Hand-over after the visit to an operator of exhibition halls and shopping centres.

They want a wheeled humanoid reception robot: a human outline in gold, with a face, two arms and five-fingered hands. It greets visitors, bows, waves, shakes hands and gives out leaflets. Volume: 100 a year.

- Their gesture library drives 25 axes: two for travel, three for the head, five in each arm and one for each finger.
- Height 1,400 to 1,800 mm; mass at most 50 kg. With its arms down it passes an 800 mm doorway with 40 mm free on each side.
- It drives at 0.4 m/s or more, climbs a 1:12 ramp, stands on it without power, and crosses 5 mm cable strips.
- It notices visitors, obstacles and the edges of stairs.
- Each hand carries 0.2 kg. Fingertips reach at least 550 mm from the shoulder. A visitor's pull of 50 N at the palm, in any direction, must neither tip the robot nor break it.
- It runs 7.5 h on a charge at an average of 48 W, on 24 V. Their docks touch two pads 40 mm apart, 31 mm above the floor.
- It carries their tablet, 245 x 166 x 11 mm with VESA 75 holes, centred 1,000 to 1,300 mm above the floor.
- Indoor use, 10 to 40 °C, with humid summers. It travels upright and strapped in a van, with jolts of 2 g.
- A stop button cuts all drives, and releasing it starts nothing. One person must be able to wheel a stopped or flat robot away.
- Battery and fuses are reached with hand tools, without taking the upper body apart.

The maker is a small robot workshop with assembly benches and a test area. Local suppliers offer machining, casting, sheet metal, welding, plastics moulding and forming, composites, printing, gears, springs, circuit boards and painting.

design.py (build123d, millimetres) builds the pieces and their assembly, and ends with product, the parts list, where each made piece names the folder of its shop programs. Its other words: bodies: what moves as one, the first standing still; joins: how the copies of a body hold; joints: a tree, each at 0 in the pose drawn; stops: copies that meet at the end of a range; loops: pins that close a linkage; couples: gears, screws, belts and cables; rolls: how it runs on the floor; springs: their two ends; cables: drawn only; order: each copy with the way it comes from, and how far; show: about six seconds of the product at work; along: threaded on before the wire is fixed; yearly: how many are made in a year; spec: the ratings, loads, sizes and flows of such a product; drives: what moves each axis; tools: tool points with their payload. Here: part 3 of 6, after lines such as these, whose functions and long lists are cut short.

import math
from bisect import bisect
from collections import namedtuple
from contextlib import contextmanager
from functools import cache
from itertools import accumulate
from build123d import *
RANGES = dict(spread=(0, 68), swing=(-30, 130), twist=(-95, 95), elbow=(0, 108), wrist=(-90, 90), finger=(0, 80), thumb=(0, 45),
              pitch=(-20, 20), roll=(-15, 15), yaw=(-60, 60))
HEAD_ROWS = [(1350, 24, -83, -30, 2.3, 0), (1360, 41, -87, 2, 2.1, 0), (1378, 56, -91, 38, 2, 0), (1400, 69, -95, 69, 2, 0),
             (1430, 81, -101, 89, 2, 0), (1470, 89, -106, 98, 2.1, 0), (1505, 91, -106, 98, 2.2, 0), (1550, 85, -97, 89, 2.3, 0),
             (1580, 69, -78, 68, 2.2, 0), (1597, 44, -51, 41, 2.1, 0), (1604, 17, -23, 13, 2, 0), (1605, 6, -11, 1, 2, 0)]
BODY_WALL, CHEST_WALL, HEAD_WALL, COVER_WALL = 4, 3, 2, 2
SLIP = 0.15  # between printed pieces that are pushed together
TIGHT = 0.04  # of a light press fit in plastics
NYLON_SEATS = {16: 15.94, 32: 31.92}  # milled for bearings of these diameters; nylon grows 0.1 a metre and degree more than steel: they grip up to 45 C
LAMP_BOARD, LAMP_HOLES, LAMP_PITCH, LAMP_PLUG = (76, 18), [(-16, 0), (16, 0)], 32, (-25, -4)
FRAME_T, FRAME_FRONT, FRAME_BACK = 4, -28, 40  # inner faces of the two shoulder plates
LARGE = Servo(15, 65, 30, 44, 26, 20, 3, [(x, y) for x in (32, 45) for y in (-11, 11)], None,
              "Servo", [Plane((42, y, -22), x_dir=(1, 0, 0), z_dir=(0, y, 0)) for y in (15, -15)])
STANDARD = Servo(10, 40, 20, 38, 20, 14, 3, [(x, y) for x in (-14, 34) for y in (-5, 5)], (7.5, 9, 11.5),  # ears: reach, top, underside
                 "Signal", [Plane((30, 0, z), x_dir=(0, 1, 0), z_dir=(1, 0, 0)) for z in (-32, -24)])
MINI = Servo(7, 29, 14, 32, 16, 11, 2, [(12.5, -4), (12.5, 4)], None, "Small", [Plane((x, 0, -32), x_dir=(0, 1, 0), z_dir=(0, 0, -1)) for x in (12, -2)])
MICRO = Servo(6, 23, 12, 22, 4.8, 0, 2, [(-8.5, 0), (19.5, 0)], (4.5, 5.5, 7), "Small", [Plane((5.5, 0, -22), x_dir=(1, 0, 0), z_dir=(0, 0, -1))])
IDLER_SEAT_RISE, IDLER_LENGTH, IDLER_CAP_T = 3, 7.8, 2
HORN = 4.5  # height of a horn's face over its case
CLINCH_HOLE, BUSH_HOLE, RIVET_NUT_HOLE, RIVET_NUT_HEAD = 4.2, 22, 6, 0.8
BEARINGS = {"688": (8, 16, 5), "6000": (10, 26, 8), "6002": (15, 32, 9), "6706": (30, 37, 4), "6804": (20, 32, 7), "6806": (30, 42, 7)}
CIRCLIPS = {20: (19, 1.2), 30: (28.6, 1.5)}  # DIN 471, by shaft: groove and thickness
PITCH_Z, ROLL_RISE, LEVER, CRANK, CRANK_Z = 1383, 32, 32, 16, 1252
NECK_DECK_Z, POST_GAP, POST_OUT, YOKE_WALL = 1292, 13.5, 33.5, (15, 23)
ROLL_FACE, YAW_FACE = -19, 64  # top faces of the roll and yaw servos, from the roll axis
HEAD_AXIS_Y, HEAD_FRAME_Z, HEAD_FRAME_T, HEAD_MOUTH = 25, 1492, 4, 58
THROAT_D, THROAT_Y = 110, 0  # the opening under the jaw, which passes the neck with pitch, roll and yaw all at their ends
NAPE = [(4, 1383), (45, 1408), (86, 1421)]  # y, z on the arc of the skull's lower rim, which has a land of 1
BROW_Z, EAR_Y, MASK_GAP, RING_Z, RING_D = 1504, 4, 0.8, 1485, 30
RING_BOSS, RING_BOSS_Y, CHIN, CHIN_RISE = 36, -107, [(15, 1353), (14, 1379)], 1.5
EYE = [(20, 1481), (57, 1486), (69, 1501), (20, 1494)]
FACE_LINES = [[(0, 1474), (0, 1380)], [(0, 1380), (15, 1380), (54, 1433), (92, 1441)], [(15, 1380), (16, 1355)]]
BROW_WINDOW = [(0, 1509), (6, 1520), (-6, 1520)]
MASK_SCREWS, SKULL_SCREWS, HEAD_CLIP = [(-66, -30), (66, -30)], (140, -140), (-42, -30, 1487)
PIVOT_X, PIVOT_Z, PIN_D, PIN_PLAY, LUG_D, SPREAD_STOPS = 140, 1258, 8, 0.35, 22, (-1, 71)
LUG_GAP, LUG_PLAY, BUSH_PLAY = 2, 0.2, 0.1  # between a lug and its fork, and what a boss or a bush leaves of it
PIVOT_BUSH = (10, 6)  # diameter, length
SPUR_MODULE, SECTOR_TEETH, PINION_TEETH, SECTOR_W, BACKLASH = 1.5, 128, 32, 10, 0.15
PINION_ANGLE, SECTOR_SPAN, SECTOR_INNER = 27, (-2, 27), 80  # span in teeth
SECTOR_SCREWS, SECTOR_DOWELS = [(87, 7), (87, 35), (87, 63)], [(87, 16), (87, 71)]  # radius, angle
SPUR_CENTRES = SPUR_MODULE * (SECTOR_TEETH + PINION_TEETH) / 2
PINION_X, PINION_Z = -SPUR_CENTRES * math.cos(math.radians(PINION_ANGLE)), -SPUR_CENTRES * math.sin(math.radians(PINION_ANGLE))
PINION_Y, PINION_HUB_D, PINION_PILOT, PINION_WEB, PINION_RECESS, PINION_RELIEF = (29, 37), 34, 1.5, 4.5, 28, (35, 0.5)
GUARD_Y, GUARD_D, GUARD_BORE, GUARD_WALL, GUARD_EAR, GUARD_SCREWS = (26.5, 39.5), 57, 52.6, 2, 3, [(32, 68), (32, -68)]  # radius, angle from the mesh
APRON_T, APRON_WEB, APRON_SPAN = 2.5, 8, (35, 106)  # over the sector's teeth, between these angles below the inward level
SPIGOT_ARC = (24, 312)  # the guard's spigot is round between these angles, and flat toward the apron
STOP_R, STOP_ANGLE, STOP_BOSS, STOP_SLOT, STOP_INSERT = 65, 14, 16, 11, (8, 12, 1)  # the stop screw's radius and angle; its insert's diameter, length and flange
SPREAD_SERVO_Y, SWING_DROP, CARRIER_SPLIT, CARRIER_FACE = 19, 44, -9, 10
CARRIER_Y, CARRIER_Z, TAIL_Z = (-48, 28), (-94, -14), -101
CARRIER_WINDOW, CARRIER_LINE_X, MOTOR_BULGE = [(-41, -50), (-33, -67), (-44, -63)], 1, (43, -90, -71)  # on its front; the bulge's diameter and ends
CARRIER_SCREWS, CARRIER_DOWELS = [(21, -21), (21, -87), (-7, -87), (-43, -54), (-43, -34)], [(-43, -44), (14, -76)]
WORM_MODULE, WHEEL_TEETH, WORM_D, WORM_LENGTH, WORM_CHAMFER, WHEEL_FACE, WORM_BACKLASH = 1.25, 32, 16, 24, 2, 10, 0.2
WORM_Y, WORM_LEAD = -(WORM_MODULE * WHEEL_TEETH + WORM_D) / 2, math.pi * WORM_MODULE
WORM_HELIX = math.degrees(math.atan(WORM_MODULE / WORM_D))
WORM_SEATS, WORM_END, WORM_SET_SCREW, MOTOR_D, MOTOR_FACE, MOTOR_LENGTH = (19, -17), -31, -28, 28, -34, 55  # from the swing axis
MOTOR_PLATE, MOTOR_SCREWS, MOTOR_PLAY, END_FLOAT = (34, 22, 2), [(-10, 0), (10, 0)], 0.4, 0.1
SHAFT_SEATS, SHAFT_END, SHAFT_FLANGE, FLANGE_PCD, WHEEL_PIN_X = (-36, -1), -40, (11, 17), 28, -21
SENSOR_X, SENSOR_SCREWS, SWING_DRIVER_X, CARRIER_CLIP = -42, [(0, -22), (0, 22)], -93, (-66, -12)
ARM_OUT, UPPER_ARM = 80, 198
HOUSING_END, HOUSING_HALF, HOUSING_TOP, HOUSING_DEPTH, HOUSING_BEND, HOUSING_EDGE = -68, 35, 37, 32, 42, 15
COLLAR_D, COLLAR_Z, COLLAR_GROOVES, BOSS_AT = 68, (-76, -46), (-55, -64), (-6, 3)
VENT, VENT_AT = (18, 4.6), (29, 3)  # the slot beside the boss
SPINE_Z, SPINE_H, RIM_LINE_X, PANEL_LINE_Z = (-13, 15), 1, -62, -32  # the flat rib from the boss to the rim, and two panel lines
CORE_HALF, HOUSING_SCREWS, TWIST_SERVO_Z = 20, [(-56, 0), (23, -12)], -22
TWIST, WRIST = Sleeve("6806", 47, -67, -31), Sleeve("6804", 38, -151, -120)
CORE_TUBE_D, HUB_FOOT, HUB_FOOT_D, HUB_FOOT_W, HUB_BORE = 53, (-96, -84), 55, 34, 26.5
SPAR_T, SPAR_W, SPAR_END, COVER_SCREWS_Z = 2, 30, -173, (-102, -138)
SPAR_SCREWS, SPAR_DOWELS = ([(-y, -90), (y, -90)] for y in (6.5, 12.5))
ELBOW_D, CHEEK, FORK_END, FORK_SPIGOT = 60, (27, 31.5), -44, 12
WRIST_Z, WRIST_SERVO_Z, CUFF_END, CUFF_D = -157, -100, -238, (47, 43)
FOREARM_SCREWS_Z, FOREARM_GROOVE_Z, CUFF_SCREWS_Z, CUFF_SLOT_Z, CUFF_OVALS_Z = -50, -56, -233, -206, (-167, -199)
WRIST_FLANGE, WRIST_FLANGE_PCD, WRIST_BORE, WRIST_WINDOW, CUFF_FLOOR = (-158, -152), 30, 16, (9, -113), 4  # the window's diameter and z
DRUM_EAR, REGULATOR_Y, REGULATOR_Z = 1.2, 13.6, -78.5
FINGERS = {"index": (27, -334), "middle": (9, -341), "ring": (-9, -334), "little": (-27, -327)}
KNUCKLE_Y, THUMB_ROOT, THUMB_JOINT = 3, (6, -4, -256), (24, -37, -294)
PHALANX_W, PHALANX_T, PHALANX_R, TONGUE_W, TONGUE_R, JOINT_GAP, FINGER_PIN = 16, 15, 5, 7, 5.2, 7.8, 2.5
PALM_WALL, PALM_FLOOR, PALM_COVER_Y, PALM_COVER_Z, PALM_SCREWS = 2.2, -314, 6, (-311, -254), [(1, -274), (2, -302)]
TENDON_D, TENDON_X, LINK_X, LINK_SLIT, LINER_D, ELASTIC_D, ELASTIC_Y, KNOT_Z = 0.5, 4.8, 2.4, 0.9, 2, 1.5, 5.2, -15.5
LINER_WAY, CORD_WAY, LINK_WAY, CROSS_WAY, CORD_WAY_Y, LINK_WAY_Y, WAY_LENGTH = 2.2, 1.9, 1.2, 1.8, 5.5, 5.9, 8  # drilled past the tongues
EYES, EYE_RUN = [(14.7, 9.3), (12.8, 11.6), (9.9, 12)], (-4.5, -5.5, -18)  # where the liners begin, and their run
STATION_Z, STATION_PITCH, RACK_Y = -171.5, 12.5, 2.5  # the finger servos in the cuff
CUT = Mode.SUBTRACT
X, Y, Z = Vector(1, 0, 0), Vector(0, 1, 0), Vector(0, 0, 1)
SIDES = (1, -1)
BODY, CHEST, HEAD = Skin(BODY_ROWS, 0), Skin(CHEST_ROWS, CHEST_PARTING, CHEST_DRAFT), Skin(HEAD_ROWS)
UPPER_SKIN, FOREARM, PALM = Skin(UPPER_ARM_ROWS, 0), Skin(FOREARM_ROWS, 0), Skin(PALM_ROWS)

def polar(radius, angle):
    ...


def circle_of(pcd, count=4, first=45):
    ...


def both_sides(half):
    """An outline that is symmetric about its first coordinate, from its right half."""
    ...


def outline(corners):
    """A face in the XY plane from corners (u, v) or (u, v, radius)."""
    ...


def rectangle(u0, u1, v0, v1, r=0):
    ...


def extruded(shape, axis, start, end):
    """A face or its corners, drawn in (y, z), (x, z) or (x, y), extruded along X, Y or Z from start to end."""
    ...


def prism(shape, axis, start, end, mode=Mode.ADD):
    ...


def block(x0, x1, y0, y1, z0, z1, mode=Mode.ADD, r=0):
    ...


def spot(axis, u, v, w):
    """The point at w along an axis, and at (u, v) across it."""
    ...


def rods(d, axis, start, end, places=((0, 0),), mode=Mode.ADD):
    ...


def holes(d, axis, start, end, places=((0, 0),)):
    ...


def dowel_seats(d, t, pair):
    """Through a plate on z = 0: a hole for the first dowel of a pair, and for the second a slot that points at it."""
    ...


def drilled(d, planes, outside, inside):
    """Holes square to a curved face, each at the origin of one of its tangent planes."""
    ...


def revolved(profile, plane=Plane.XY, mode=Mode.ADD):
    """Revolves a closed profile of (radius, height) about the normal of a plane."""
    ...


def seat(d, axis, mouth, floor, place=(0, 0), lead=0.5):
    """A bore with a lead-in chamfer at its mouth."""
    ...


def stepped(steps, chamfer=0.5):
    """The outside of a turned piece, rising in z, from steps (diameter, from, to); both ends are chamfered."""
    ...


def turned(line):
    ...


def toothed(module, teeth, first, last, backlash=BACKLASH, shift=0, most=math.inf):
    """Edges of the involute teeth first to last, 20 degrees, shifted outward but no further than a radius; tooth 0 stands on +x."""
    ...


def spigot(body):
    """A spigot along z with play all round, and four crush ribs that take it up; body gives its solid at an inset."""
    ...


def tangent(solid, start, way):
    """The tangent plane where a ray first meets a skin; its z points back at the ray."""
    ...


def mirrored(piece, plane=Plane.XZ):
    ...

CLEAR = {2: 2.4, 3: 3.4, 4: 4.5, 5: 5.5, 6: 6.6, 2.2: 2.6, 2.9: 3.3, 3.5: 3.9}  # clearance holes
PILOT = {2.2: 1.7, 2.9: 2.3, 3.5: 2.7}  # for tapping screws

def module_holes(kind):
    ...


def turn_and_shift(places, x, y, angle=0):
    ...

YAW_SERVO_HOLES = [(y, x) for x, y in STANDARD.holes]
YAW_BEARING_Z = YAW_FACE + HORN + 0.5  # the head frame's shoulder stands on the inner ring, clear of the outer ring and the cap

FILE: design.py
@cache
def make_yaw_cap():
    """Screwed down with the yaw servo's ears; it holds the head's bearing"""
    ears, top = YAW_FACE - STANDARD.ears[1], YAW_BEARING_Z + BEARINGS["6804"][2]
    with BuildPart() as cap:
        rods(38, Z, YAW_FACE + 0.5, top)
        block(-10, 10, -19, 39, ears, YAW_FACE + 3.5, r=3)
        block(-11, 11, -10.3, 30.3, ears, YAW_FACE + 0.5, CUT)
        holes(28, Z, YAW_FACE + 0.5, top)
        seat(NYLON_SEATS[32], Z, top, YAW_BEARING_Z)
        holes(CLEAR[2.9], Z, ears, top, YAW_SERVO_HOLES)
        holes(6, Z, ears + 4, top, YAW_SERVO_HOLES)
    return cap.part


# ================================================================ head: drawn where it stands when it looks straight ahead

ROLL_Z = PITCH_Z + ROLL_RISE
LAMP_Y, LAMP_Z, HEAD_CAMERA_Y, HEAD_CAMERA_Z = -78, RING_Z, -94, 1516


def head_body(inset):
    return HEAD.solid(HEAD_ROWS[0][0] + inset * 1.2, HEAD_ROWS[-1][0] - inset * 1.2, inset, step=11)


def skull_screw_planes():
    return [HEAD.plane(HEAD_FRAME_Z - 2, angle) for angle in SKULL_SCREWS]


@cache
def make_head_frame():
    """Turns with the yaw servo's horn; the mask, skull and lamp board are fixed to it"""
    low, top = HEAD_FRAME_Z, HEAD_FRAME_Z + HEAD_FRAME_T
    with BuildPart() as frame:
        for plane in skull_screw_planes():
            reach = Vector(plane.origin.X, plane.origin.Y - HEAD_AXIS_Y)
            spoke = [(0, low), (reach.length - 22, low), (reach.length - 14, low - 8), (100, low - 8), (100, top), (0, top)]
            add(Plane((0, HEAD_AXIS_Y, 0), x_dir=reach) * extruded(spoke, Y, -6, 6))
        add(HEAD.solid(1470, 1510, HEAD_WALL + 0.03), mode=Mode.INTERSECT)
        prism(both_sides([(36, LAMP_Y + 3), (36, LAMP_Y + 9), (10, LAMP_Y + 16), (10, -44), (72, -37, 5), (72, -23, 5),
                          (16, -8), (16, HEAD_AXIS_Y + 16, 10)]), Z, low, top)
        rods(20 + TIGHT, Z, ROLL_Z + YAW_FACE + HORN, low, [(0, HEAD_AXIS_Y)])
        rods(23.5, Z, ROLL_Z + YAW_BEARING_Z + BEARINGS["6804"][2], low + 1, [(0, HEAD_AXIS_Y)])
        rods(8, Y, LAMP_Y, LAMP_Y + 11, turn_and_shift(LAMP_HOLES, 0, LAMP_Z))
        block(-20, 20, LAMP_Y + 3, LAMP_Y + 9, LAMP_Z, low)
        holes(PILOT[2.9], Y, LAMP_Y, LAMP_Y + 11, turn_and_shift(LAMP_HOLES, 0, LAMP_Z))
        holes(CLEAR[3], Z, low - 20, top, turn_and_shift(circle_of(STANDARD.horn_pcd, 4, 0), 0, HEAD_AXIS_Y))
        holes(CLEAR[2.9], Z, low, top, MASK_SCREWS)
        rods(8, Z, HEAD_CLIP[2], low, [HEAD_CLIP[:2]])
        holes(PILOT[2.9], Z, HEAD_CLIP[2], top, [HEAD_CLIP[:2]])
        drilled(PILOT[2.9], skull_screw_planes(), 0, 12)
    return frame.part


def head_shell():
    add(head_body(0))
    add(head_body(HEAD_WALL), mode=CUT)
    holes(2 * HEAD_MOUTH, Z, 1340, 1425, [(0, HEAD_AXIS_Y)])


def face_lines():
    """Panel lines 1.4 wide, seen from the front."""
    bars = []
    for line in FACE_LINES:
        for side in SIDES:
            for a, b in zip(line, line[1:]):
                a, b = Vector(side * a[0], a[1]), Vector(side * b[0], b[1])
                way = (b - a).normalized() * 0.7
                across = Vector(-way.Y, way.X)
                bars.append(outline([tuple(p)[:2] for p in (a - way / 2 - across, b + way / 2 - across, b + way / 2 + across, a - way / 2 + across)]))
    return [extruded(face, Y, -120, EAR_Y - 6) for face in bars[0].fuse(*bars[1:]).clean().faces()]


def mask_field(gap):
    """What the mask covers: up to the eyes' upper edges, and round the light ring."""
    brow = both_sides([(100, 1340), (100, BROW_Z + gap), *((x, z + gap) for x, z in EYE[2:])])
    return extruded(brow, Y, -120, EAR_Y + gap / 4) + Solid.make_cylinder(RING_BOSS / 2 + 0.3 + gap / 4, 40, Plane((0, -120, RING_Z), z_dir=Y))


@cache
def make_face_mask():
    with BuildPart() as mask:
        head_shell()
        add(mask_field(0), mode=Mode.INTERSECT)
        holes(THROAT_D, Z, HEAD_ROWS[0][0] - 1, ROLL_Z, [(0, THROAT_Y)])
        for line in face_lines():
            add(line - HEAD.solid(1352, 1520, 0.7, step=11), mode=CUT)
        revolved([(0, -4), (RING_BOSS / 2, -4), (RING_BOSS / 2, 0, 1.5), (0, 0)], Plane((0, RING_BOSS_Y, RING_Z), z_dir=-Y))
        chin = extruded(both_sides(CHIN), Y, -120, -70)
        add((chin & Pos(0, -CHIN_RISE) * head_body(0)) - Pos(0, HEAD_WALL / 2) * head_body(0))  # the chin stands forward
        for x, y in MASK_SCREWS:
            add(extruded([(x * 0.92, HEAD_FRAME_Z), (x * 1.5, HEAD_FRAME_Z), (x * 1.5, HEAD_FRAME_Z - 30), (x * 0.92, HEAD_FRAME_Z - 10)], Y, y - 5, y + 5)
                & HEAD.solid(1440, 1510, HEAD_WALL / 2 + 0.3))
        holes(PILOT[2.9], Z, HEAD_FRAME_Z - 10.5, HEAD_FRAME_Z, MASK_SCREWS)
        holes(RING_D, Y, -120, -90, [(0, RING_Z)])
        for side in SIDES:
            prism([(side * x, z) for x, z in (*EYE[:3], (EYE[2][0], BROW_Z), (EYE[3][0], BROW_Z))], Y, -120, -45, CUT)
    return mask.part


@cache
def make_skull():
    under = Wire.make_polygon([NAPE[-1], *((y, HEAD_ROWS[0][0]) for y, _ in NAPE[::-2]), NAPE[0]], close=False)
    with BuildPart() as skull:
        head_shell()
        add(mask_field(MASK_GAP), mode=CUT)
        prism(Face(Wire([Edge.make_three_point_arc(*NAPE), *under.edges()])), X, -70, 70, CUT)
        rods(17, Y, -103.5, HEAD_CAMERA_Y, [(0, HEAD_CAMERA_Z)])
        holes(8.2, Y, HEAD_CAMERA_Y - 8.2, HEAD_CAMERA_Y, [(0, HEAD_CAMERA_Z)])
        prism(BROW_WINDOW, Y, -120, HEAD_CAMERA_Y - 7, CUT)
        drilled(CLEAR[2.9], skull_screw_planes(), 1, 4)
    return skull.part


@cache
def make_eye_lens_left():
    with BuildPart() as lens:
        add(HEAD.solid(1470, 1510, 0.3, step=11))
        add(HEAD.solid(1469, 1511, HEAD_WALL, step=11), mode=CUT)
        prism(Face(outline(EYE).outer_wire().offset_2d(-0.05)), Y, -120, -45, Mode.INTERSECT)
    return lens.part


@cache
def make_eye_lens_right():
    return mirrored(make_eye_lens_left(), Plane.YZ)


@cache
def make_light_ring():
    """z points forward."""
    r = RING_D / 2 - 0.05
    with BuildPart() as ring:
        revolved([(11, -5), (r, -5), (r, 1.5, 1), (11, 1.5)])
    return ring.part


@cache
def make_light_dome():
    with BuildPart() as dome:
        revolved([(0, -2), (10.95, -2), (10.95, 1), (6, 3, 8), (0, 3)])
    return dome.part


# ================================================================ shoulder: x outward, z up from the spread pin

LUG_Y = (FRAME_FRONT + LUG_GAP, FRAME_BACK - LUG_GAP)
SWING_AXIS, WORM_AXIS = (0, -SWING_DROP), (CARRIER_SPLIT, WORM_Y)
WHEEL_TIP, DOWEL_DEPTH = WORM_MODULE * (WHEEL_TEETH + 3) / 2, 6
SPREAD_PLUG = (PINION_X + LARGE.sockets[0].origin.X, SPREAD_SERVO_Y + LARGE.sockets[0].origin.Z)


def pivot_pin_line(grip):
    """A headed pin through a grip, with the groove for an E-clip DIN 6799-7."""
    groove = -grip - PIN_PLAY
    return stepped([(PIN_D - 0.02, groove - 3, groove - 1), (7, groove - 1, groove), (PIN_D - 0.02, groove, 0), (12, 0, 2)], 0.8)


SPREAD_GRIP, PITCH_GRIP = LUG_Y[1] - LUG_Y[0] + 2 * (BUSH_PLAY + PIVOT_BUSH[1]), 2 * POST_OUT


@cache
def make_spread_pin():
    with BuildPart() as pin:
        turned(pivot_pin_line(SPREAD_GRIP))
    return pin.part


@cache
def make_sector():
    """Dowelled to the back shoulder plate; the pinion walks along it"""
    teeth = toothed(SPUR_MODULE, SECTOR_TEETH, *SECTOR_SPAN)[:-1]
    ends = [teeth[0].position_at(0), teeth[-1].position_at(1)]
    inner = [end.normalized() * SECTOR_INNER for end in ends]
    back = Edge.make_three_point_arc(inner[1], (inner[0] + inner[1]).normalized() * SECTOR_INNER, inner[0])
    with BuildPart() as sector:
        prism(Face(Wire([*teeth, Edge.make_line(ends[1], inner[1]), back, Edge.make_line(inner[0], ends[0])])), Z, -SECTOR_W / 2, SECTOR_W / 2)
        holes(4, Z, -SECTOR_W / 2, SECTOR_W / 2, [polar(*p) for p in SECTOR_SCREWS + SECTOR_DOWELS])
    return sector.part


PINION_RIM = [y - SPREAD_SERVO_Y - HORN for y in PINION_Y]
PINION_SEAT, SEAT_PRESS = PINION_RIM[1] - BEARINGS["6706"][2], 0.02


@cache
def make_pinion():
    """z = 0 lies on the servo's horn, which centres it. A bearing inside its teeth takes their force, 270 N at stall, off the servo.

    The bearing is pressed in on the bench, and the horn's screws go in through its bore"""
    with BuildPart() as pinion:
        prism(Face(Wire(toothed(SPUR_MODULE, PINION_TEETH, 0, PINION_TEETH - 1))), Z, *PINION_RIM)
        rods(PINION_HUB_D, Z, -PINION_PILOT, PINION_RIM[0])
        seat(LARGE.horn_d + 0.04, Z, -PINION_PILOT, 0, lead=0.3)
        seat(BEARINGS["6706"][1] - SEAT_PRESS, Z, PINION_RIM[1], PINION_SEAT)
        holes(PINION_RELIEF[0], Z, PINION_SEAT - PINION_RELIEF[1], PINION_SEAT)  # clear of the inner ring
        holes(PINION_RECESS, Z, PINION_WEB, PINION_SEAT)
        holes(CLEAR[3], Z, 0, PINION_WEB, circle_of(LARGE.horn_pcd, 4, 0))
    return pinion.part


GUARD_H, GUARD_STUB, GUARD_SPIGOT = GUARD_Y[1] - GUARD_Y[0], BEARINGS["6706"][0] - 0.02, GUARD_BORE - 0.15

@cache
def make_pinion_guard():
    """A cup over the pinion, open only where the sector passes, at +x. It is centred on the carrier, and its stub carries the pinion"""
    top, floor, seat_z = GUARD_H, GUARD_H - GUARD_WALL, PINION_Y[1] - GUARD_Y[0]
    ears = [polar(*p) for p in GUARD_SCREWS]
    with BuildPart() as guard:
        revolved([(0, 0), (GUARD_D / 2, 0), (GUARD_D / 2, top, 1.5), (0, top)])
        rods(8.4, Z, 0, GUARD_EAR, ears)
        seat(GUARD_BORE, Z, 0, floor, lead=0.3)
        turned(stepped([(GUARD_STUB, seat_z - BEARINGS["6706"][2], seat_z), (32, seat_z, floor + 1)]))
        holes(2 * APRON_R, Z, FRAME_BACK - SECTOR_W - GUARD_Y[0] - 0.6, top, [(SPUR_CENTRES, 0)])
        holes(CLEAR[2.9], Z, 0, GUARD_EAR, ears)
    return guard.part


WORM_POCKETS = [(z - END_FLOAT / 2, z + BEARINGS["6000"][2] + END_FLOAT / 2) for z in (WORM_SEATS[0], WORM_SEATS[1] - BEARINGS["6000"][2])]


def worm_drive_chambers():
    """Half of each lies in the carrier, half in its cover; they are packed with gear grease. The motor rides on the worm, and has play all round."""
    low, r, motor = -SWING_DROP, BEARINGS["6000"][1] / 2, MOTOR_D / 2 + MOTOR_PLAY
    top, free = WORM_POCKETS[0][1] + 0.6, r - 2.5
    pockets = [p for z0, z1 in WORM_POCKETS for p in ((free, z1), (r, z1), (r, z0), (free, z0))]
    revolved([(0, top), (free, top), *pockets, (free, MOTOR_FACE + 5), (13.4, MOTOR_FACE + 5), (13.4, MOTOR_FACE), (motor, MOTOR_FACE), (motor, -60), (0, -60)],
             Plane((*WORM_AXIS, low)), CUT)
    (x, y), (along, across, t) = WORM_AXIS, (size / 2 + MOTOR_PLAY for size in MOTOR_PLATE)
    block(x - across, x + across, y - along, y + along, low + MOTOR_FACE - MOTOR_PLAY, low + MOTOR_FACE + 2 * t - MOTOR_PLAY, CUT)
    holes(2 * WHEEL_TIP + 1.5, X, CARRIER_SPLIT - 7, CARRIER_SPLIT + 7, [SWING_AXIS])
    holes(3, X, CARRIER_SPLIT - DOWEL_DEPTH - 1, CARRIER_SPLIT + DOWEL_DEPTH + 1, CARRIER_DOWELS)


STOP_PIN, STOP_FACE, APRON_R = polar(STOP_R, 180 + STOP_ANGLE), FRAME_BACK - 1, SPUR_MODULE * (SECTOR_TEETH + 2) / 2 + 1
SPREAD_SERVO_HOLES = turn_and_shift(LARGE.holes, PINION_X, PINION_Z)


def motor_bulge(x0, x1):
    d, bottom, top = MOTOR_BULGE
    add(Solid.make_cylinder(d / 2, top - bottom, Plane((*WORM_AXIS, bottom))) & extruded(rectangle(x0, x1, WORM_Y - d, CARRIER_Y[0] + 1), Z, bottom, top))


def apron(x0, x1):
    """Between two x, the curved wall that runs on from the pinion's guard: at every spread it shuts in the teeth that lie toward the window"""
    out, face, web = APRON_R + APRON_T, GUARD_Y[0] - 0.5, CARRIER_Y[1]
    with BuildPart(mode=Mode.PRIVATE) as wall:
        rods(2 * out, Y, face, GUARD_Y[1])
        rods(10.4, Y, face, GUARD_Y[1], SPREAD_SERVO_HOLES[:1])  # round the way to a screw
        holes(2 * APRON_R, Y, web, GUARD_Y[1])
        holes(2 * (APRON_R - APRON_WEB), Y, face, web)
        prism([(0, 0), *(polar(2 * out, 180 + angle) for angle in APRON_SPAN)], Y, face, GUARD_Y[1], Mode.INTERSECT)
        holes(GUARD_D + 0.6, Y, face, GUARD_Y[1], [(PINION_X, PINION_Z)])
        block(x0, x1, face, GUARD_Y[1], -2 * out, 0, Mode.INTERSECT)
    add(wall.part)


@cache
def make_carrier_left():
    """The white block that swings out of the chest: hinge lug, half of the worm housing, and the tail with the spread servo."""
    front, back = CARRIER_Y
    bottom, top = CARRIER_Z
    tail = [(-44, -70.5), (-117, -70.5, 3), (-113, TAIL_Z, 3), (-52, TAIL_Z, 10), (-30, bottom + 2), (-44, bottom + 2)]
    pinion, face = (PINION_X, PINION_Z), GUARD_Y[0]
    guard_holes = turn_and_shift([polar(*p) for p in GUARD_SCREWS], *pinion, PINION_ANGLE)
    tail_screws = [CARRIER_CLIP, *((SWING_DRIVER_X, x) for x, _ in module_holes("Swing driver"))]
    with BuildPart() as carrier:
        prism(rectangle(front, back, bottom, top, 4), X, -47, CARRIER_SPLIT)
        motor_bulge(-47, CARRIER_SPLIT)
        prism(rectangle(front + 3, back - 3, bottom + 3, top - 3, 2), X, -47, -26, CUT)
        rods(38, X, SENSOR_X, -26, [SWING_AXIS])
        rods(8, X, SENSOR_X, -26, [(y, z - SWING_DROP) for y, z in SENSOR_SCREWS])
        prism([(-40, top - 1), (CARRIER_SPLIT, top - 1), (CARRIER_SPLIT, top + 1), (5, -9), (-6, 8)], Y, LUG_Y[0], back)
        block(-47, -LUG_D / 2, LUG_Y[0] + 10, back - 10, top, LUG_D, CUT, r=3)  # leaves a rib at each end of the lug
        rods(LUG_D, Y, *LUG_Y)
        # The stop screw's boss on its web; the stops take an arm that sinks, and keep the pinion on its sector
        prism([(-45, top - 1), (STOP_PIN[0], STOP_PIN[1] + 6), (STOP_PIN[0] - 7, STOP_PIN[1]), (-84, PINION_Z + 16), (-45, PINION_Z + 16)], Y, SPREAD_SERVO_Y, face)
        rods(STOP_BOSS, Y, SPREAD_SERVO_Y, STOP_FACE - STOP_INSERT[2], [STOP_PIN])
        prism(tail, Y, -24, face)
        prism([(-113, -73.5, 3), (-110, TAIL_Z + 4, 3), (-50, TAIL_Z + 4, 3), (-50, -73.5, 3)], Y, -21, face, CUT)  # the tail is cored from behind
        rods(8, Z, TAIL_Z, TAIL_Z + 8, tail_screws)
        prism(rectangle(PINION_X, -46, -72, PINION_Z + 17), Y, SPREAD_SERVO_Y, face)
        rods(GUARD_D, Y, SPREAD_SERVO_Y, face, [pinion])
        rods(8.4, Y, SPREAD_SERVO_Y, face, guard_holes)
        rods(GUARD_SPIGOT, Y, face, back, [pinion])  # centres the guard
        flat = [polar(r, angle) for r, ends in ((GUARD_SPIGOT / 2, SPIGOT_ARC), (GUARD_SPIGOT, SPIGOT_ARC[::-1])) for angle in ends]
        prism(turn_and_shift(flat, *pinion), Y, face, back, CUT)
        apron(PINION_X, CARRIER_SPLIT - SLIP)
        prism(CARRIER_WINDOW, Y, front, front + 3, CUT)
        block(SPREAD_PLUG[0] - 7, SPREAD_PLUG[0] + 7, SPREAD_PLUG[1] - 4, SPREAD_PLUG[1] + 4, TAIL_Z, -70, CUT, r=1)  # way for the servo's lower plug
        holes(PINION_HUB_D + 1.5, Y, SPREAD_SERVO_Y, back, [pinion])
        holes(CLEAR[3], Y, SPREAD_SERVO_Y, face, SPREAD_SERVO_HOLES)
        holes(6.4, Y, face, GUARD_Y[1], SPREAD_SERVO_HOLES)
        holes(STOP_INSERT[0], Y, STOP_FACE - STOP_INSERT[1] - 1, STOP_FACE, [STOP_PIN])
        holes(PILOT[2.9], Y, SPREAD_SERVO_Y, face, guard_holes)
        holes(12, Y, *LUG_Y)
        seat(NYLON_SEATS[16], Y, LUG_Y[0], LUG_Y[0] + 5)
        seat(NYLON_SEATS[16], Y, LUG_Y[1], LUG_Y[1] - 5)
        worm_drive_chambers()
        seat(NYLON_SEATS[32], X, CARRIER_SPLIT - 7, SHAFT_SEATS[0], SWING_AXIS)
        holes(26, X, SENSOR_X, SHAFT_SEATS[0], [SWING_AXIS])
        holes(PILOT[2.9], X, CARRIER_SPLIT - 12, CARRIER_SPLIT, CARRIER_SCREWS)
        holes(PILOT[2.9], X, SENSOR_X, SENSOR_X + 10, [(y, z - SWING_DROP) for y, z in SENSOR_SCREWS])
        holes(PILOT[2.9], Z, TAIL_Z, TAIL_Z + 10, tail_screws)
    return carrier.part


@cache
def make_carrier_right():
    return mirrored(make_carrier_left())


@cache
def make_carrier_cover_left():
    with BuildPart() as cover:
        prism(rectangle(*CARRIER_Y, *CARRIER_Z, 4), X, CARRIER_SPLIT, CARRIER_FACE)
        block(CARRIER_LINE_X - 0.5, CARRIER_LINE_X + 0.5, CARRIER_Y[0], CARRIER_Y[0] + 0.5, *CARRIER_Z, CUT)  # panel line
        motor_bulge(CARRIER_SPLIT, CARRIER_FACE)
        apron(CARRIER_SPLIT + SLIP, APRON_R)
        worm_drive_chambers()
        seat(NYLON_SEATS[32], X, CARRIER_SPLIT + 7, SHAFT_SEATS[1] + BEARINGS["6002"][2] + END_FLOAT, SWING_AXIS)
        holes(26, X, 0, CARRIER_FACE, [SWING_AXIS])
        holes(CLEAR[2.9], X, CARRIER_SPLIT, CARRIER_FACE, CARRIER_SCREWS)
        holes(6.2, X, CARRIER_SPLIT + 7, CARRIER_FACE, CARRIER_SCREWS)
    return cover.part


@cache
def make_carrier_cover_right():
    return mirrored(make_carrier_cover_left())


@cache
def make_motor_plate():
    """Screwed to the swing motor's face, and loose in a slot of the carrier and its cover: it takes only the motor's torque"""
    along, across, t = MOTOR_PLATE
    with BuildPart() as plate:
        block(-along / 2, along / 2, -across / 2, across / 2, 0, t, r=2)
        holes(11, Z, 0, t)
        holes(CLEAR[3], Z, 0, t, MOTOR_SCREWS)
    return plate.part


WORM_ROOT, WORM_TIP, WORM_CREST = WORM_D - 2.5 * WORM_MODULE, WORM_D + 2 * WORM_MODULE, WORM_LENGTH - 2 * WORM_CHAMFER
WORM_LINE = stepped([(10.01, WORM_END, WORM_SEATS[1]), (12.4, WORM_SEATS[1], -WORM_LENGTH / 2), (WORM_TIP, -WORM_CREST / 2, WORM_CREST / 2),
                     (12.4, WORM_LENGTH / 2, WORM_SEATS[0]), (10.01, WORM_SEATS[0], WORM_SEATS[0] + BEARINGS["6000"][2])])
WORM_BORE = (4, 11)  # diameter, depth
WORM_GROOVE_FLOOR = WORM_LEAD / 2 - 2.5 * WORM_MODULE * math.tan(math.radians(20))


@cache
def make_worm():
    """One start, right-handed; at z = 0 the groove faces +y. Both ends of the thread are chamfered to below its root"""
    rise = (WORM_TIP - WORM_ROOT) / 2 + 0.2
    floor, mouth = WORM_GROOVE_FLOOR / 2, WORM_GROOVE_FLOOR / 2 + rise * math.tan(math.radians(20))
    section = Plane.XZ * outline([(WORM_ROOT / 2, -floor), (WORM_ROOT / 2 + rise, -mouth), (WORM_ROOT / 2 + rise, mouth), (WORM_ROOT / 2, floor)])
    turn = Solid.sweep(section, Edge.make_helix(WORM_LEAD, WORM_LEAD, WORM_D / 2), is_frenet=True)
    with BuildPart() as worm:
        turned(WORM_LINE)
        for k in range(-4, 4):
            add(Pos(0, 0, (k - 0.25) * WORM_LEAD) * turn, mode=CUT)
        holes(WORM_BORE[0], Z, WORM_END, WORM_END + WORM_BORE[1])
        holes(3, X, 0, 6, [(0, WORM_SET_SCREW)])
    return worm.part


WHEEL_HUB = (SHAFT_SEATS[0] + BEARINGS["6002"][2] - CARRIER_SPLIT, SHAFT_SEATS[1] - CARRIER_SPLIT)
WHEEL_HUB_LINE, WHEEL_BORE, WHEEL_PIN_HOLE = stepped([(20, *WHEEL_HUB)], 0.3), 15, 4


@cache
def make_worm_wheel():
    """Throated: its teeth go round the worm, and bear on it along lines, with 190 MPa at 5 N m and 330 at 15"""
    half, r = WHEEL_FACE / 2, WORM_D / 2 + WORM_MODULE
    twist, rise = math.degrees(WHEEL_FACE * math.tan(math.radians(WORM_HELIX)) / (WORM_MODULE * WHEEL_TEETH)), r - math.sqrt(r ** 2 - half ** 2)
    teeth = lambda shift: Wire(toothed(WORM_MODULE, WHEEL_TEETH, 0, WHEEL_TEETH - 1, WORM_BACKLASH, shift, WHEEL_TIP))
    sections = [Pos(0, 0, way * half) * Rot(0, 0, way * twist) * teeth(abs(way) * rise) for way in (-1, 0, 1)]
    with BuildPart() as wheel:
        add(Solid.make_loft(sections))
        turned(WHEEL_HUB_LINE)
        holes(WHEEL_BORE, Z, *WHEEL_HUB)
        holes(WHEEL_PIN_HOLE, X, -11, 11, [(0, WHEEL_PIN_X - CARRIER_SPLIT)])
    return wheel.part


FLANGE_DOWEL, FLANGE_DOWELS = 5, circle_of(FLANGE_PCD, 2, 90)  # they carry the arm's torque
CLIP_GROOVE, MAGNET_HOLE = (SHAFT_SEATS[0] - 1.4, SHAFT_SEATS[0]), (6.1, 3)  # for an E-clip DIN 6799-12; diameter, depth
SHAFT_LINE = stepped([(14.98, SHAFT_END, CLIP_GROOVE[0]), (12, *CLIP_GROOVE), (14.98, SHAFT_SEATS[0], SHAFT_SEATS[1] + 9),
                      (20, SHAFT_SEATS[1] + 9, SHAFT_FLANGE[0]), (38, *SHAFT_FLANGE), (12, SHAFT_FLANGE[1], SHAFT_FLANGE[1] + 3)])


@cache
def make_swing_shaft():
    """z points outward. It is of stainless steel, which leaves the field of the sensor's magnet in its inner end alone"""
    with BuildPart() as shaft:
        turned(SHAFT_LINE)
        holes(MAGNET_HOLE[0], Z, SHAFT_END, SHAFT_END + MAGNET_HOLE[1])
        holes(4, Z, *SHAFT_FLANGE, circle_of(FLANGE_PCD))
        holes(FLANGE_DOWEL, Z, *SHAFT_FLANGE, FLANGE_DOWELS)
        holes(WHEEL_PIN_HOLE, X, -8, 8, [(0, WHEEL_PIN_X)])
    return shaft.part


# ================================================================ arm: z up from the swing axis

CORE_FACE = SHAFT_FLANGE[1] - ARM_OUT
TWIST_SERVO_HOLES = [(-x, y) for x, y in LARGE.holes]


def sleeve_bore(sleeve):
    """The inside as (radius, z), from the bottom to the middle: lead-in, seat and shoulder."""
    _, outside, width = BEARINGS[sleeve.bearing]
    r, z = (outside - SEAT_PRESS) / 2, sleeve.bottom
    return [(r + 0.5, z), (r, z + 0.5), (r, z + width), (outside / 2 - 1.5, z + width)]


def sleeve_screws(sleeve, d, angles):
    """Tangent planes on a diameter, half way up a sleeve."""
    return [Plane((*polar(d / 2, angle), (sleeve.bottom + sleeve.top) / 2), z_dir=polar(1, angle)) for angle in angles]


def bearing_sleeve(sleeve, angles):
    bore = sleeve_bore(sleeve)
    upper = [(r, sleeve.bottom + sleeve.top - z) for r, z in bore]
    with BuildPart() as tube:
        revolved([*stepped([(sleeve.d - 0.02, sleeve.bottom, sleeve.top)]), *upper, *bore[::-1]])
        drilled(3, sleeve_screws(sleeve, sleeve.d, angles), 1, 6)
    return tube.part


def circlip_groove(sleeve):
    """Steps of a hub from its shoulder under the lower bearing to the groove over the upper one."""
    shaft = BEARINGS[sleeve.bearing][0]
    groove, t = CIRCLIPS[shaft]
    return [(shaft - 0.01, sleeve.bottom, sleeve.top), (groove, sleeve.top, sleeve.top + t + 0.1)]


TWIST_SCREWS, WRIST_SCREWS = (45, 135, 225, 315), (0, 180)


@cache
def make_twist_sleeve():
    """With its two bearings it takes the arm's weight, pull and bending, and leaves the servo only the torque"""
    return bearing_sleeve(TWIST, TWIST_SCREWS)


@cache
def make_shoulder_core():
    """Joins the swing shaft to the twist servo and the twist sleeve"""
    shelf, plug = TWIST_SERVO_Z - 5, LARGE.sockets[0].origin
    with BuildPart() as core:
        prism([(CORE_FACE, 20), (CORE_FACE + 12, 20), (-20, -4), (28, -4), (28, shelf), (CORE_FACE, shelf)], Y, -CORE_HALF, CORE_HALF)
        block(CORE_FACE + 12, LARGE.nose + 1.5, -15.5, 15.5, TWIST_SERVO_Z, 30, CUT)
        prism(rectangle(-plug.X - 7, -plug.X + 7, TWIST_SERVO_Z - plug.Z - 4, TWIST_SERVO_Z - plug.Z + 4, 1), Y, -CORE_HALF, CORE_HALF, CUT)  # for the plugs
        rods(CORE_TUBE_D, Z, TWIST.bottom, shelf + 2)
        holes(33, Z, shelf, TWIST_SERVO_Z)
        holes(41, Z, TWIST.top, shelf - 1)
        holes(33, Z, shelf - 1, shelf)
        seat(TWIST.d, Z, TWIST.bottom, TWIST.top)
        drilled(CLEAR[3], sleeve_screws(TWIST, CORE_TUBE_D, TWIST_SCREWS), 1, 4)
        seat(12.1, X, CORE_FACE, CORE_FACE + 4)
        holes(FLANGE_DOWEL, X, CORE_FACE, CORE_FACE + 12, FLANGE_DOWELS)
        holes(CLEAR[4], X, CORE_FACE, CORE_FACE + 7, circle_of(FLANGE_PCD))
        holes(7.6, X, CORE_FACE + 7, 28, circle_of(FLANGE_PCD))
        holes(CLEAR[3], Z, shelf, TWIST_SERVO_Z, TWIST_SERVO_HOLES)
        holes(PILOT[2.9], Y, CORE_HALF - 8, CORE_HALF, HOUSING_SCREWS)
        holes(PILOT[2.9], Y, -CORE_HALF, 8 - CORE_HALF, HOUSING_SCREWS)
    return core.part


def housing_body(inset):
    """The shoulder's L: a barrel from the carrier, a quarter bend, and a leg down to the round collar."""
    half, top, depth, edge = HOUSING_HALF - inset, HOUSING_TOP - inset, HOUSING_DEPTH - inset, HOUSING_EDGE - inset
    x, z = HOUSING_HALF - HOUSING_BEND, HOUSING_TOP - HOUSING_BEND
    bend = Plane((x, 0, z), x_dir=X, z_dir=-Y) * Solid.revolve(
        Plane.XZ * outline([(0, -depth), (HOUSING_BEND - inset, -depth, edge), (HOUSING_BEND - inset, depth, edge), (0, depth)]), 90, Axis.Z)
    return bend.fuse(extruded(rectangle(-depth, depth, -top, top, edge), X, HOUSING_END + inset, x),
                     extruded(rectangle(-half, half, -depth, depth, edge), Z, COLLAR_Z[1] + inset, z)).clean()


@cache
def make_shoulder_shell_a():
    """Front of the left shoulder, back of the right one."""
    r, vent = COLLAR_D / 2, tangent(housing_body(0), spot(Y, *VENT_AT, -2 * HOUSING_DEPTH), Y)
    grooves = [p for z in COLLAR_GROOVES[::-1] for p in ((r, z - 0.8), (r - 0.7, z), (r, z + 0.8))]
    with BuildPart() as shell:
        add(housing_body(0))
        for line in (rectangle(RIM_LINE_X - 0.5, RIM_LINE_X + 0.5, -50, 50), rectangle(-34, 50, PANEL_LINE_Z - 0.5, PANEL_LINE_Z + 0.5)):
            add(extruded(line, Y, -40, 1) - housing_body(0.5), mode=CUT)
        prism(rectangle(RIM_LINE_X + 1, BOSS_AT[0], *SPINE_Z, 2), Y, -HOUSING_DEPTH - SPINE_H, 1 - HOUSING_DEPTH)
        turned([(r - 1, COLLAR_Z[0]), (r, COLLAR_Z[0] + 1), *grooves, (r, COLLAR_Z[1] - 3), (r - 3, COLLAR_Z[1])])
        revolved([(0, -8), (25, -8), (25, 2.5, 1.5), (17, 2.5), (16, 4.5), (14, 4.5), (13, 3), (10, 3), (6, 6.5, 6), (0, 6.5)],
                 Plane((BOSS_AT[0], -HOUSING_DEPTH, BOSS_AT[1]), z_dir=-Y))
        prism(rectangle(-47, -30, -74, -50, 2), Y, -9, 0)  # lug beside the collar
        add(housing_body(COVER_WALL), mode=CUT)
        revolved([(0, COLLAR_Z[0]), (r - 2.6, COLLAR_Z[0]), (r - 2.6, COLLAR_Z[1] - 4),
                  (r - 4.4, COLLAR_Z[1] - 1), (r - 4.4, COLLAR_Z[1] + 4), (0, COLLAR_Z[1] + 4)], mode=CUT)
        block(-80, 50, 0, 50, -90, 50, CUT)
        for place, reach in zip(HOUSING_SCREWS, (HOUSING_DEPTH, HOUSING_DEPTH - 1.2)):
            rods(9.4, Y, -reach + 0.5, -CORE_HALF, [place])
        holes(CLEAR[2.9], Y, -40, -CORE_HALF, HOUSING_SCREWS)
        holes(6.2, Y, -40, -CORE_HALF - 3, HOUSING_SCREWS)
        holes(42, X, HOUSING_END, HOUSING_END + COVER_WALL)
        prism([(-54, -31), (-32, -31), (-32, -28), (-39, -18, 9), (-54, -18, 3)], Y, -40, -20, CUT)  # window for the arm's lead
        with BuildSketch(Plane(vent.origin, x_dir=vent.z_dir.cross(X), z_dir=vent.z_dir)):  # the vent goes square through the wall
            RectangleRounded(*VENT, 2)
        extrude(amount=2 * COVER_WALL, both=True, mode=CUT)
    return shell.part


@cache
def make_shoulder_shell_b():
    return mirrored(make_shoulder_shell_a())


HUB_TOP, HUB_WEB = TWIST_SERVO_Z - HORN, 8
HUB_STEPS = circlip_groove(TWIST)
HUB_LINE = stepped([(HUB_FOOT_D, *HUB_FOOT), (33.5, HUB_FOOT[1], TWIST.bottom), *HUB_STEPS, (HUB_STEPS[0][0], HUB_STEPS[1][2], HUB_TOP)])


@cache
def make_twist_hub():
    """Hangs by a circlip in the twist sleeve's bearings, and carries the two spars on dowels"""
    with BuildPart() as hub:
        turned(HUB_LINE)
        block(-LARGE.height / 2, LARGE.height / 2, -HUB_FOOT_W / 2, HUB_FOOT_W / 2, HUB_FOOT[0], HUB_TOP, Mode.INTERSECT)
        holes(HUB_BORE, Z, HUB_FOOT[0], HUB_TOP - HUB_WEB)
        holes(CLEAR[3], Z, HUB_TOP - HUB_WEB, HUB_TOP, circle_of(LARGE.horn_pcd, 4, 0))
        holes(3, X, -30, 30, SPAR_SCREWS)
        for way in SIDES:
            holes(3, X, way * (LARGE.height / 2 - DOWEL_DEPTH - 1.5), way * 30, SPAR_DOWELS)
    return hub.part


ELBOW_SERVO_HOLES = [(y, x - UPPER_ARM) for x, y in LARGE.holes]


@cache
def make_spar():
    """Drawn flat: x across the arm, y along it"""
    with BuildPart() as spar:
        block(-SPAR_W / 2 - 1, SPAR_W / 2 + 1, SPAR_END, HUB_FOOT[1], 0, SPAR_T, r=3)
        holes(CLEAR[3], Z, 0, SPAR_T, SPAR_SCREWS + ELBOW_SERVO_HOLES)
        dowel_seats(3, SPAR_T, SPAR_DOWELS)
        holes(CLINCH_HOLE, Z, 0, SPAR_T, [(0, z) for z in COVER_SCREWS_Z])
        holes(16, Z, 0, SPAR_T, [(0, sum(COVER_SCREWS_Z) / 2)])
    return spar.part


SPAR_FACE = LARGE.height / 2 + SPAR_T


@cache
def make_upper_arm_cover_a():
    """It lies toward -y; the forearm folds toward +x."""
    top, fold = COLLAR_Z[0] - 0.6, RANGES["elbow"][1] + 2
    along, across = polar(1, fold - 90), polar(1, fold)
    relief = [(a * along[0] + b * across[0], a * along[1] + b * across[1] - UPPER_ARM) for a, b in rectangle(0, 70, -26, 26)]
    places = [(0, z) for z in COVER_SCREWS_Z]
    with BuildPart() as cover:
        add(UPPER_SKIN.solid(-UPPER_ARM + 8, top, 0, -1, step=9))
        add(UPPER_SKIN.solid(-UPPER_ARM + 7, top + 1, COVER_WALL, -1, 1, step=9), mode=CUT)
        rods(9, Y, -30.2, -SPAR_FACE, places)
        holes(CLEAR[3], Y, -40, -SPAR_FACE, places)
        holes(6.4, Y, -40, -SPAR_FACE - 4, places)
        holes(ELBOW_D + 1.6, Y, -40, 1, [(0, -UPPER_ARM)])
        prism(relief, Y, -40, 1, CUT)
    return cover.part


@cache
def make_upper_arm_cover_b():
    return mirrored(make_upper_arm_cover_a())


# ================================================================ forearm: z up from the elbow axis, which is x

@cache
def make_elbow_drum_left():
    """Closes the gap between the fork's cheeks; it straddles the elbow servo, and its ears lie under two of that servo's screws."""
    r, half = ELBOW_D / 2 - 0.8, LARGE.width / 2 + 0.1
    with BuildPart() as drum:
        rods(2 * r, X, -23.5, 23.5)
        holes(2 * r - 3.2, X, -24, 24)
        block(-24, 24, -half - 6, half + 6, 0, 40, CUT)
        for side in SIDES:
            for x0, x1 in ((-21, -6), (6, 21)):
                prism([(side * half, 2), (side * (half + 1.6), 2), (side * (half + 1.6), 14),
                       (side * (half + 8), 14), (side * (half + 6.5), 17.5), (side * half, 17.5)], X, x0, x1)
            ear = [(side * y, z) for y, z in ((6.5, 14), (19, 14), (19, 17.5), (15, 24), (15, 36), (6.5, 36))]
            prism(ear, X, SPAR_FACE, SPAR_FACE + DRUM_EAR)
            block(21, SPAR_FACE, side * half, side * 19, 14, 17.5)
        holes(CLEAR[3], X, -30, 30, [(y, x) for x, y in LARGE.holes[:2]])
        prism([(0, 0), (14, -40), (-40, -40), (-40, 12)], X, -3.5, 3.5, CUT)  # slot for the lead
    return drum.part


@cache
def make_elbow_drum_right():
    return mirrored(make_elbow_drum_left())


def forearm_screw_planes():
    return [FOREARM.plane(FOREARM_SCREWS_Z, angle) for angle in (0, 90, 180, 270)]


@cache
def make_elbow_fork():
    """The horn's cheek lies at -x, the idler's at +x."""
    inner, outer = CHEEK
    with BuildPart() as fork:
        add(Solid.extrude(Face(FOREARM.outline(FORK_END)), Z * (-FORK_END - 8)))
        rods(ELBOW_D, X, -outer, outer)
        holes(ELBOW_D + 1, X, -inner, inner)
        block(-inner, inner, -40, 40, -ELBOW_D / 2 + 4, 0, CUT)
        spigot(lambda inset: FOREARM.solid(FORK_END - FORK_SPIGOT, FORK_END, COVER_WALL + inset))
        prism(rectangle(-20, 20, -17, 17, 8), Z, FORK_END - FORK_SPIGOT, -ELBOW_D / 2 - 5, CUT)
        block(-7, 7, -4, 4, FORK_END, -20, CUT, r=2)  # lets a plug through
        rods(LARGE.horn_d, X, -inner, -LARGE.height / 2 - HORN)
        holes(CLEAR[3], X, -outer, -20, circle_of(LARGE.horn_pcd, 4, 0))
        holes(CLEAR[4], X, -outer, -20)
        rods(22, X, IDLER_SEAT - 1.2, inner)
        holes(13, X, 20, outer)
        seat(NYLON_SEATS[16], X, IDLER_SEAT + 5, IDLER_SEAT, lead=0.3)
        holes(20.2, X, IDLER_SEAT + 5, outer)
        drilled(PILOT[2.2], forearm_screw_planes(), 0, 12)
    return fork.part


IDLER_SEAT = LARGE.height / 2 + IDLER_SEAT_RISE
IDLER_LINE = stepped([(10.4, 0, IDLER_SEAT_RISE), (8, IDLER_SEAT_RISE, IDLER_LENGTH)], 0.3)


@cache
def make_idler_stub():
    """Screwed to a servo's back, opposite its horn"""
    with BuildPart() as stub:
        turned(IDLER_LINE)
        holes(CLEAR[4], Z, 0, IDLER_LENGTH)
    return stub.part


@cache
def make_idler_cap():
    """Clamps the idler bearing's inner ring on its stub, and covers the bearing."""
    with BuildPart() as cap:
        revolved([(CLEAR[4] / 2, 0), (5, 0), (5, 0.5), (9.7, 0.5), (9.7, IDLER_CAP_T, 1), (CLEAR[4] / 2, IDLER_CAP_T)])
    return cap.part


def wrist_screw_planes():
    """They go through the forearm's cover and the wrist frame into the wrist sleeve."""
    return sleeve_screws(WRIST, 2 * round(FOREARM.point((WRIST.bottom + WRIST.top) / 2 + 3, 90).X, 1), WRIST_SCREWS)


@cache
def make_forearm_cover():
    z = FOREARM_GROOVE_Z
    with BuildPart() as cover:
        add(FOREARM.solid(WRIST_Z, FORK_END))
        add(FOREARM.solid(WRIST_Z - 1, FORK_END + 1, COVER_WALL), mode=CUT)
        add(extruded(rectangle(-40, 40, -40, 40), Z, z - 0.6, z + 0.6) - FOREARM.solid(z - 3, z + 3, 0.5), mode=CUT)  # panel line
        add(extruded(rectangle(-40, 40, -0.5, 0.5), Z, WRIST_Z, z) - FOREARM.solid(WRIST_Z - 1, z + 1, 0.4), mode=CUT)  # seam down each side
        drilled(CLEAR[2.2], forearm_screw_planes(), 1, 4)
        drilled(CLEAR[3], wrist_screw_planes(), 1, 4)
    return cover.part


@cache
def make_wrist_frame():
    """Holds the wrist servo, the wrist sleeve and the hand's regulator in the forearm"""
    shelf, half = WRIST_SERVO_Z - 3, MINI.width / 2 + SLIP
    with BuildPart() as frame:
        spigot(lambda inset: FOREARM.solid(WRIST.bottom, WRIST_SERVO_Z, COVER_WALL + inset))
        block(-7, 7, half, REGULATOR_Y, WRIST_SERVO_Z, REGULATOR_Z + 21)
        for way in SIDES:
            block(-5, 20, way * half, way * (half + 2.5), WRIST_SERVO_Z, WRIST_SERVO_Z + 10)  # cradle
        holes(PILOT[2.2], Y, half, REGULATOR_Y, [(0, REGULATOR_Z + x) for x, _ in module_holes("Hand regulator")])
        seat(WRIST.d, Z, WRIST.bottom, WRIST.top)
        holes(WRIST.d - 3, Z, WRIST.top, shelf)
        holes(MINI.horn_d + 0.8, Z, shelf, REGULATOR_Z + 21)
        holes(CLEAR[2], Z, shelf, WRIST_SERVO_Z, MINI.holes)
        block(-16, -10, -5, 5, shelf, WRIST_SERVO_Z, CUT, r=1)  # lets the fingers' lead and its plug through
        drilled(CLEAR[3], wrist_screw_planes(), 0, 8)
    return frame.part


@cache
def make_wrist_sleeve():
    """With its two bearings it takes the pull and the bending of a handshake, and leaves the servo only the torque"""
    return bearing_sleeve(WRIST, WRIST_SCREWS)


WRIST_HORN, WRIST_WEB, WRIST_STEPS = WRIST_SERVO_Z - HORN, 3, circlip_groove(WRIST)
WRIST_LINE = stepped([(20, WRIST_FLANGE[0] - 2, WRIST_FLANGE[0]), (WRIST.d, *WRIST_FLANGE), (23.4, WRIST_FLANGE[1], WRIST.bottom), *WRIST_STEPS,
                      (WRIST_STEPS[0][0], WRIST_STEPS[1][2], WRIST_HORN)])


@cache
def make_wrist_hub():
    """The cuff is bolted to its flange. The fingers' lead comes in by its window and leaves by its bore"""
    with BuildPart() as hub:
        turned(WRIST_LINE)
        holes(WRIST_BORE, Z, WRIST_LINE[0][1], WRIST_HORN - WRIST_WEB)
        holes(CLEAR[2], Z, WRIST_HORN - WRIST_WEB, WRIST_HORN, circle_of(MINI.horn_pcd, 4, 0))
        holes(3, Z, *WRIST_FLANGE, circle_of(WRIST_FLANGE_PCD))
        holes(WRIST_WINDOW[0], X, -11, 0, [(0, WRIST_WINDOW[1])])
    return hub.part


@cache
def make_wrist_bush():
    """It guards the lead where that bends in the hub's window. Drawn as a press fit, without the fingers that snap behind the wall"""
    d = WRIST_WINDOW[0]
    with BuildPart() as bush:
        turned(stepped([(d + TIGHT, -2.4, 0), (d + 1.4, 0, 0.6)]))
        holes(d - 1.4, Z, -2.4, 0.6)
    return bush.part


def cuff_radius(z):
    return (CUFF_D[0] + (CUFF_D[1] - CUFF_D[0]) * (z - WRIST_Z) / (CUFF_END - WRIST_Z)) / 2


def cuff_screw_planes():
    r, z = cuff_radius(CUFF_SCREWS_Z), CUFF_SCREWS_Z
    return [Plane((*polar(r, angle), z), z_dir=(*polar(WRIST_Z - CUFF_END, angle), (CUFF_D[1] - CUFF_D[0]) / 2)) for angle in (0, 90, 180, 270)]


WRIST_TOP, CUFF_BORE = CUFF_END + 10, CUFF_D[1] - 2 * COVER_WALL


@cache
def make_cuff():
    """Its floor is bolted to the wrist hub, and the palm's spigot goes into its mouth."""
    top, end, floor = WRIST_FLANGE[0], CUFF_END, WRIST_FLANGE[0] - CUFF_FLOOR
    with BuildPart() as cuff:
        revolved([(0, top), (cuff_radius(top), top), (cuff_radius(end), end, 0.6), (CUFF_BORE / 2 + 0.4, end), (CUFF_BORE / 2, end + 0.4),
                  (CUFF_BORE / 2, WRIST_TOP), (cuff_radius(WRIST_TOP) - COVER_WALL, WRIST_TOP + 1), (cuff_radius(floor) - COVER_WALL, floor, 1.5), (0, floor)])
        seat(2 * WRIST_LINE[1][0] + SLIP, Z, top, floor)
        holes(CLEAR[3], Z, floor, top, circle_of(WRIST_FLANGE_PCD))
        drilled(CLEAR[2.2], cuff_screw_planes(), 1, 4)
        for half, z in ((14, CUFF_SLOT_Z), (5, CUFF_SLOT_Z - 14)):
            prism(rectangle(-half, half, z - 1.5, z + 1.5, 1.4), X, -30, -10, CUT)  # vents
        for z in CUFF_OVALS_Z:
            skin = Solid.make_cone(cuff_radius(z - 7) - 0.6, cuff_radius(z + 7) - 0.6, 14, Plane.XY.offset(z - 7))
            add(extruded(rectangle(-3.5, 3.5, z - 6, z + 6, 3.4), Y, -30, 30) - skin, mode=CUT)  # oval recesses
    return cuff.part


# ================================================================ hand

STATIONS = {name: (2 * (k % 2) - 1, STATION_Z - k * STATION_PITCH) for k, name in enumerate(("index", "little", "middle", "ring", "thumb"))}
SERVO_SHIFT, SERVO_FACE, RACK_TOP = MICRO.length / 2 - MICRO.nose, RACK_Y + MICRO.ears[2], STATION_Z + MICRO.width / 2 + 0.3
THUMB_WAY = (Vector(THUMB_JOINT) - Vector(THUMB_ROOT)).normalized()
THUMB = Plane(THUMB_JOINT, x_dir=Z.cross(THUMB_WAY) * -1, z_dir=-THUMB_WAY)
KNUCKLES = {name: Plane((x, KNUCKLE_Y, z)) for name, (x, z) in FINGERS.items()} | {"thumb": THUMB}
LEVER_R, ANCHOR = TONGUE_R + TENDON_D / 2, 280  # every wire of a finger works on this radius; the angle, from +y, of its crimp in the cheek


def liner_eye(name):
    """Both ends of a liner's way through the wrist."""
    way, z = STATIONS[name]
    x, y = EYES[math.ceil((STATION_Z - z) / STATION_PITCH / 2)]
    return Vector(-way * x, y, WRIST_TOP), Vector(-way * (x + EYE_RUN[0]), y + EYE_RUN[1], WRIST_TOP + EYE_RUN[2])


def crossing(length):
    """The angle at which a link wire crosses a phalanx, from the back of one joint to the palm's side of the next, and its two ends."""
    angle = math.degrees(math.asin(2 * LEVER_R / length))
    y, z = polar(LEVER_R, angle)
    return angle, Vector(LINK_X, y, -z), Vector(TENDON_X, -y, z - length)


def wire_ways(ways):
    """Each is (drill, where it goes in, where it ends). Sintering leaves them under size and caked, so all are drilled out."""
    add([Solid.make_cylinder((d - 0.02) / 2, (end - start).length, Plane(start, z_dir=end - start)) for d, start, end in ways], mode=CUT)

def palm_ways():
    """Three from each knuckle into its pocket, and a liner's through the wrist."""
    knuckle = ((LINER_WAY, TENDON_X, -LEVER_R), (CORD_WAY, 0, CORD_WAY_Y), (LINK_WAY, LINK_X, LINK_WAY_Y))
    ways = [(d, *(plane.from_local_coords((x, y, JOINT_GAP + z)) for z in (-0.2, WAY_LENGTH + 0.2))) for plane in KNUCKLES.values() for d, x, y in knuckle]
    return ways + [(LINER_WAY, top + (top - bottom) / 30, bottom) for top, bottom in map(liner_eye, KNUCKLES)]


def phalanx_ways(length):
    """The cord's, and the crossed link wire's for either hand."""
    _, start, end = crossing(length)
    top, bottom = (start + (end - start) * (z - start.Z) / (end.Z - start.Z) for z in (0.5 - JOINT_GAP, JOINT_GAP - length - 0.5))
    cord = (CORD_WAY, Vector(0, CORD_WAY_Y, top.Z), Vector(0, CORD_WAY_Y, bottom.Z))
    return [cord, *((CROSS_WAY, *(Vector(way * p.X, p.Y, p.Z) for p in (top, bottom))) for way in SIDES)]


FINGERTIP_WAYS = [(CORD_WAY, Vector(0, CORD_WAY_Y, 0.5 - JOINT_GAP), Vector(0, CORD_WAY_Y, KNOT_Z))]


def tongue(plane):
    """The round tongue of a finger joint at a plane's origin: a link wire winds on it, and the elastic cord runs in its groove."""
    for r, x0, x1 in ((TONGUE_R, -TONGUE_W / 2, -1), (ELASTIC_Y - ELASTIC_D / 2, -1, 1), (TONGUE_R, 1, TONGUE_W / 2)):
        add(plane * extruded(rectangle(-r, r, 0, JOINT_GAP + 1), X, x0, x1))
        add(plane * Solid.make_cylinder(r, x1 - x0, Plane.YZ.offset(x0)))
    add(plane * Solid.make_cylinder(FINGER_PIN / 2 + 0.1, TONGUE_W, Plane.YZ.offset(-TONGUE_W / 2)), mode=CUT)


def palm_body(inset=0):
    return PALM.solid(PALM_FLOOR, CUFF_END - 6, inset, step=9) if inset else PALM.solid(-336, CUFF_END + 1, step=9)


def palm_cover_field(gap):
    return extruded(rectangle(-45, 45, PALM_COVER_Z[0] + gap, PALM_COVER_Z[1] - gap), Y, PALM_COVER_Y + gap, 30)


@cache
def palm_screw_planes():
    return [tangent(palm_body(), (x, 40, z), -Y) for x, z in PALM_SCREWS]
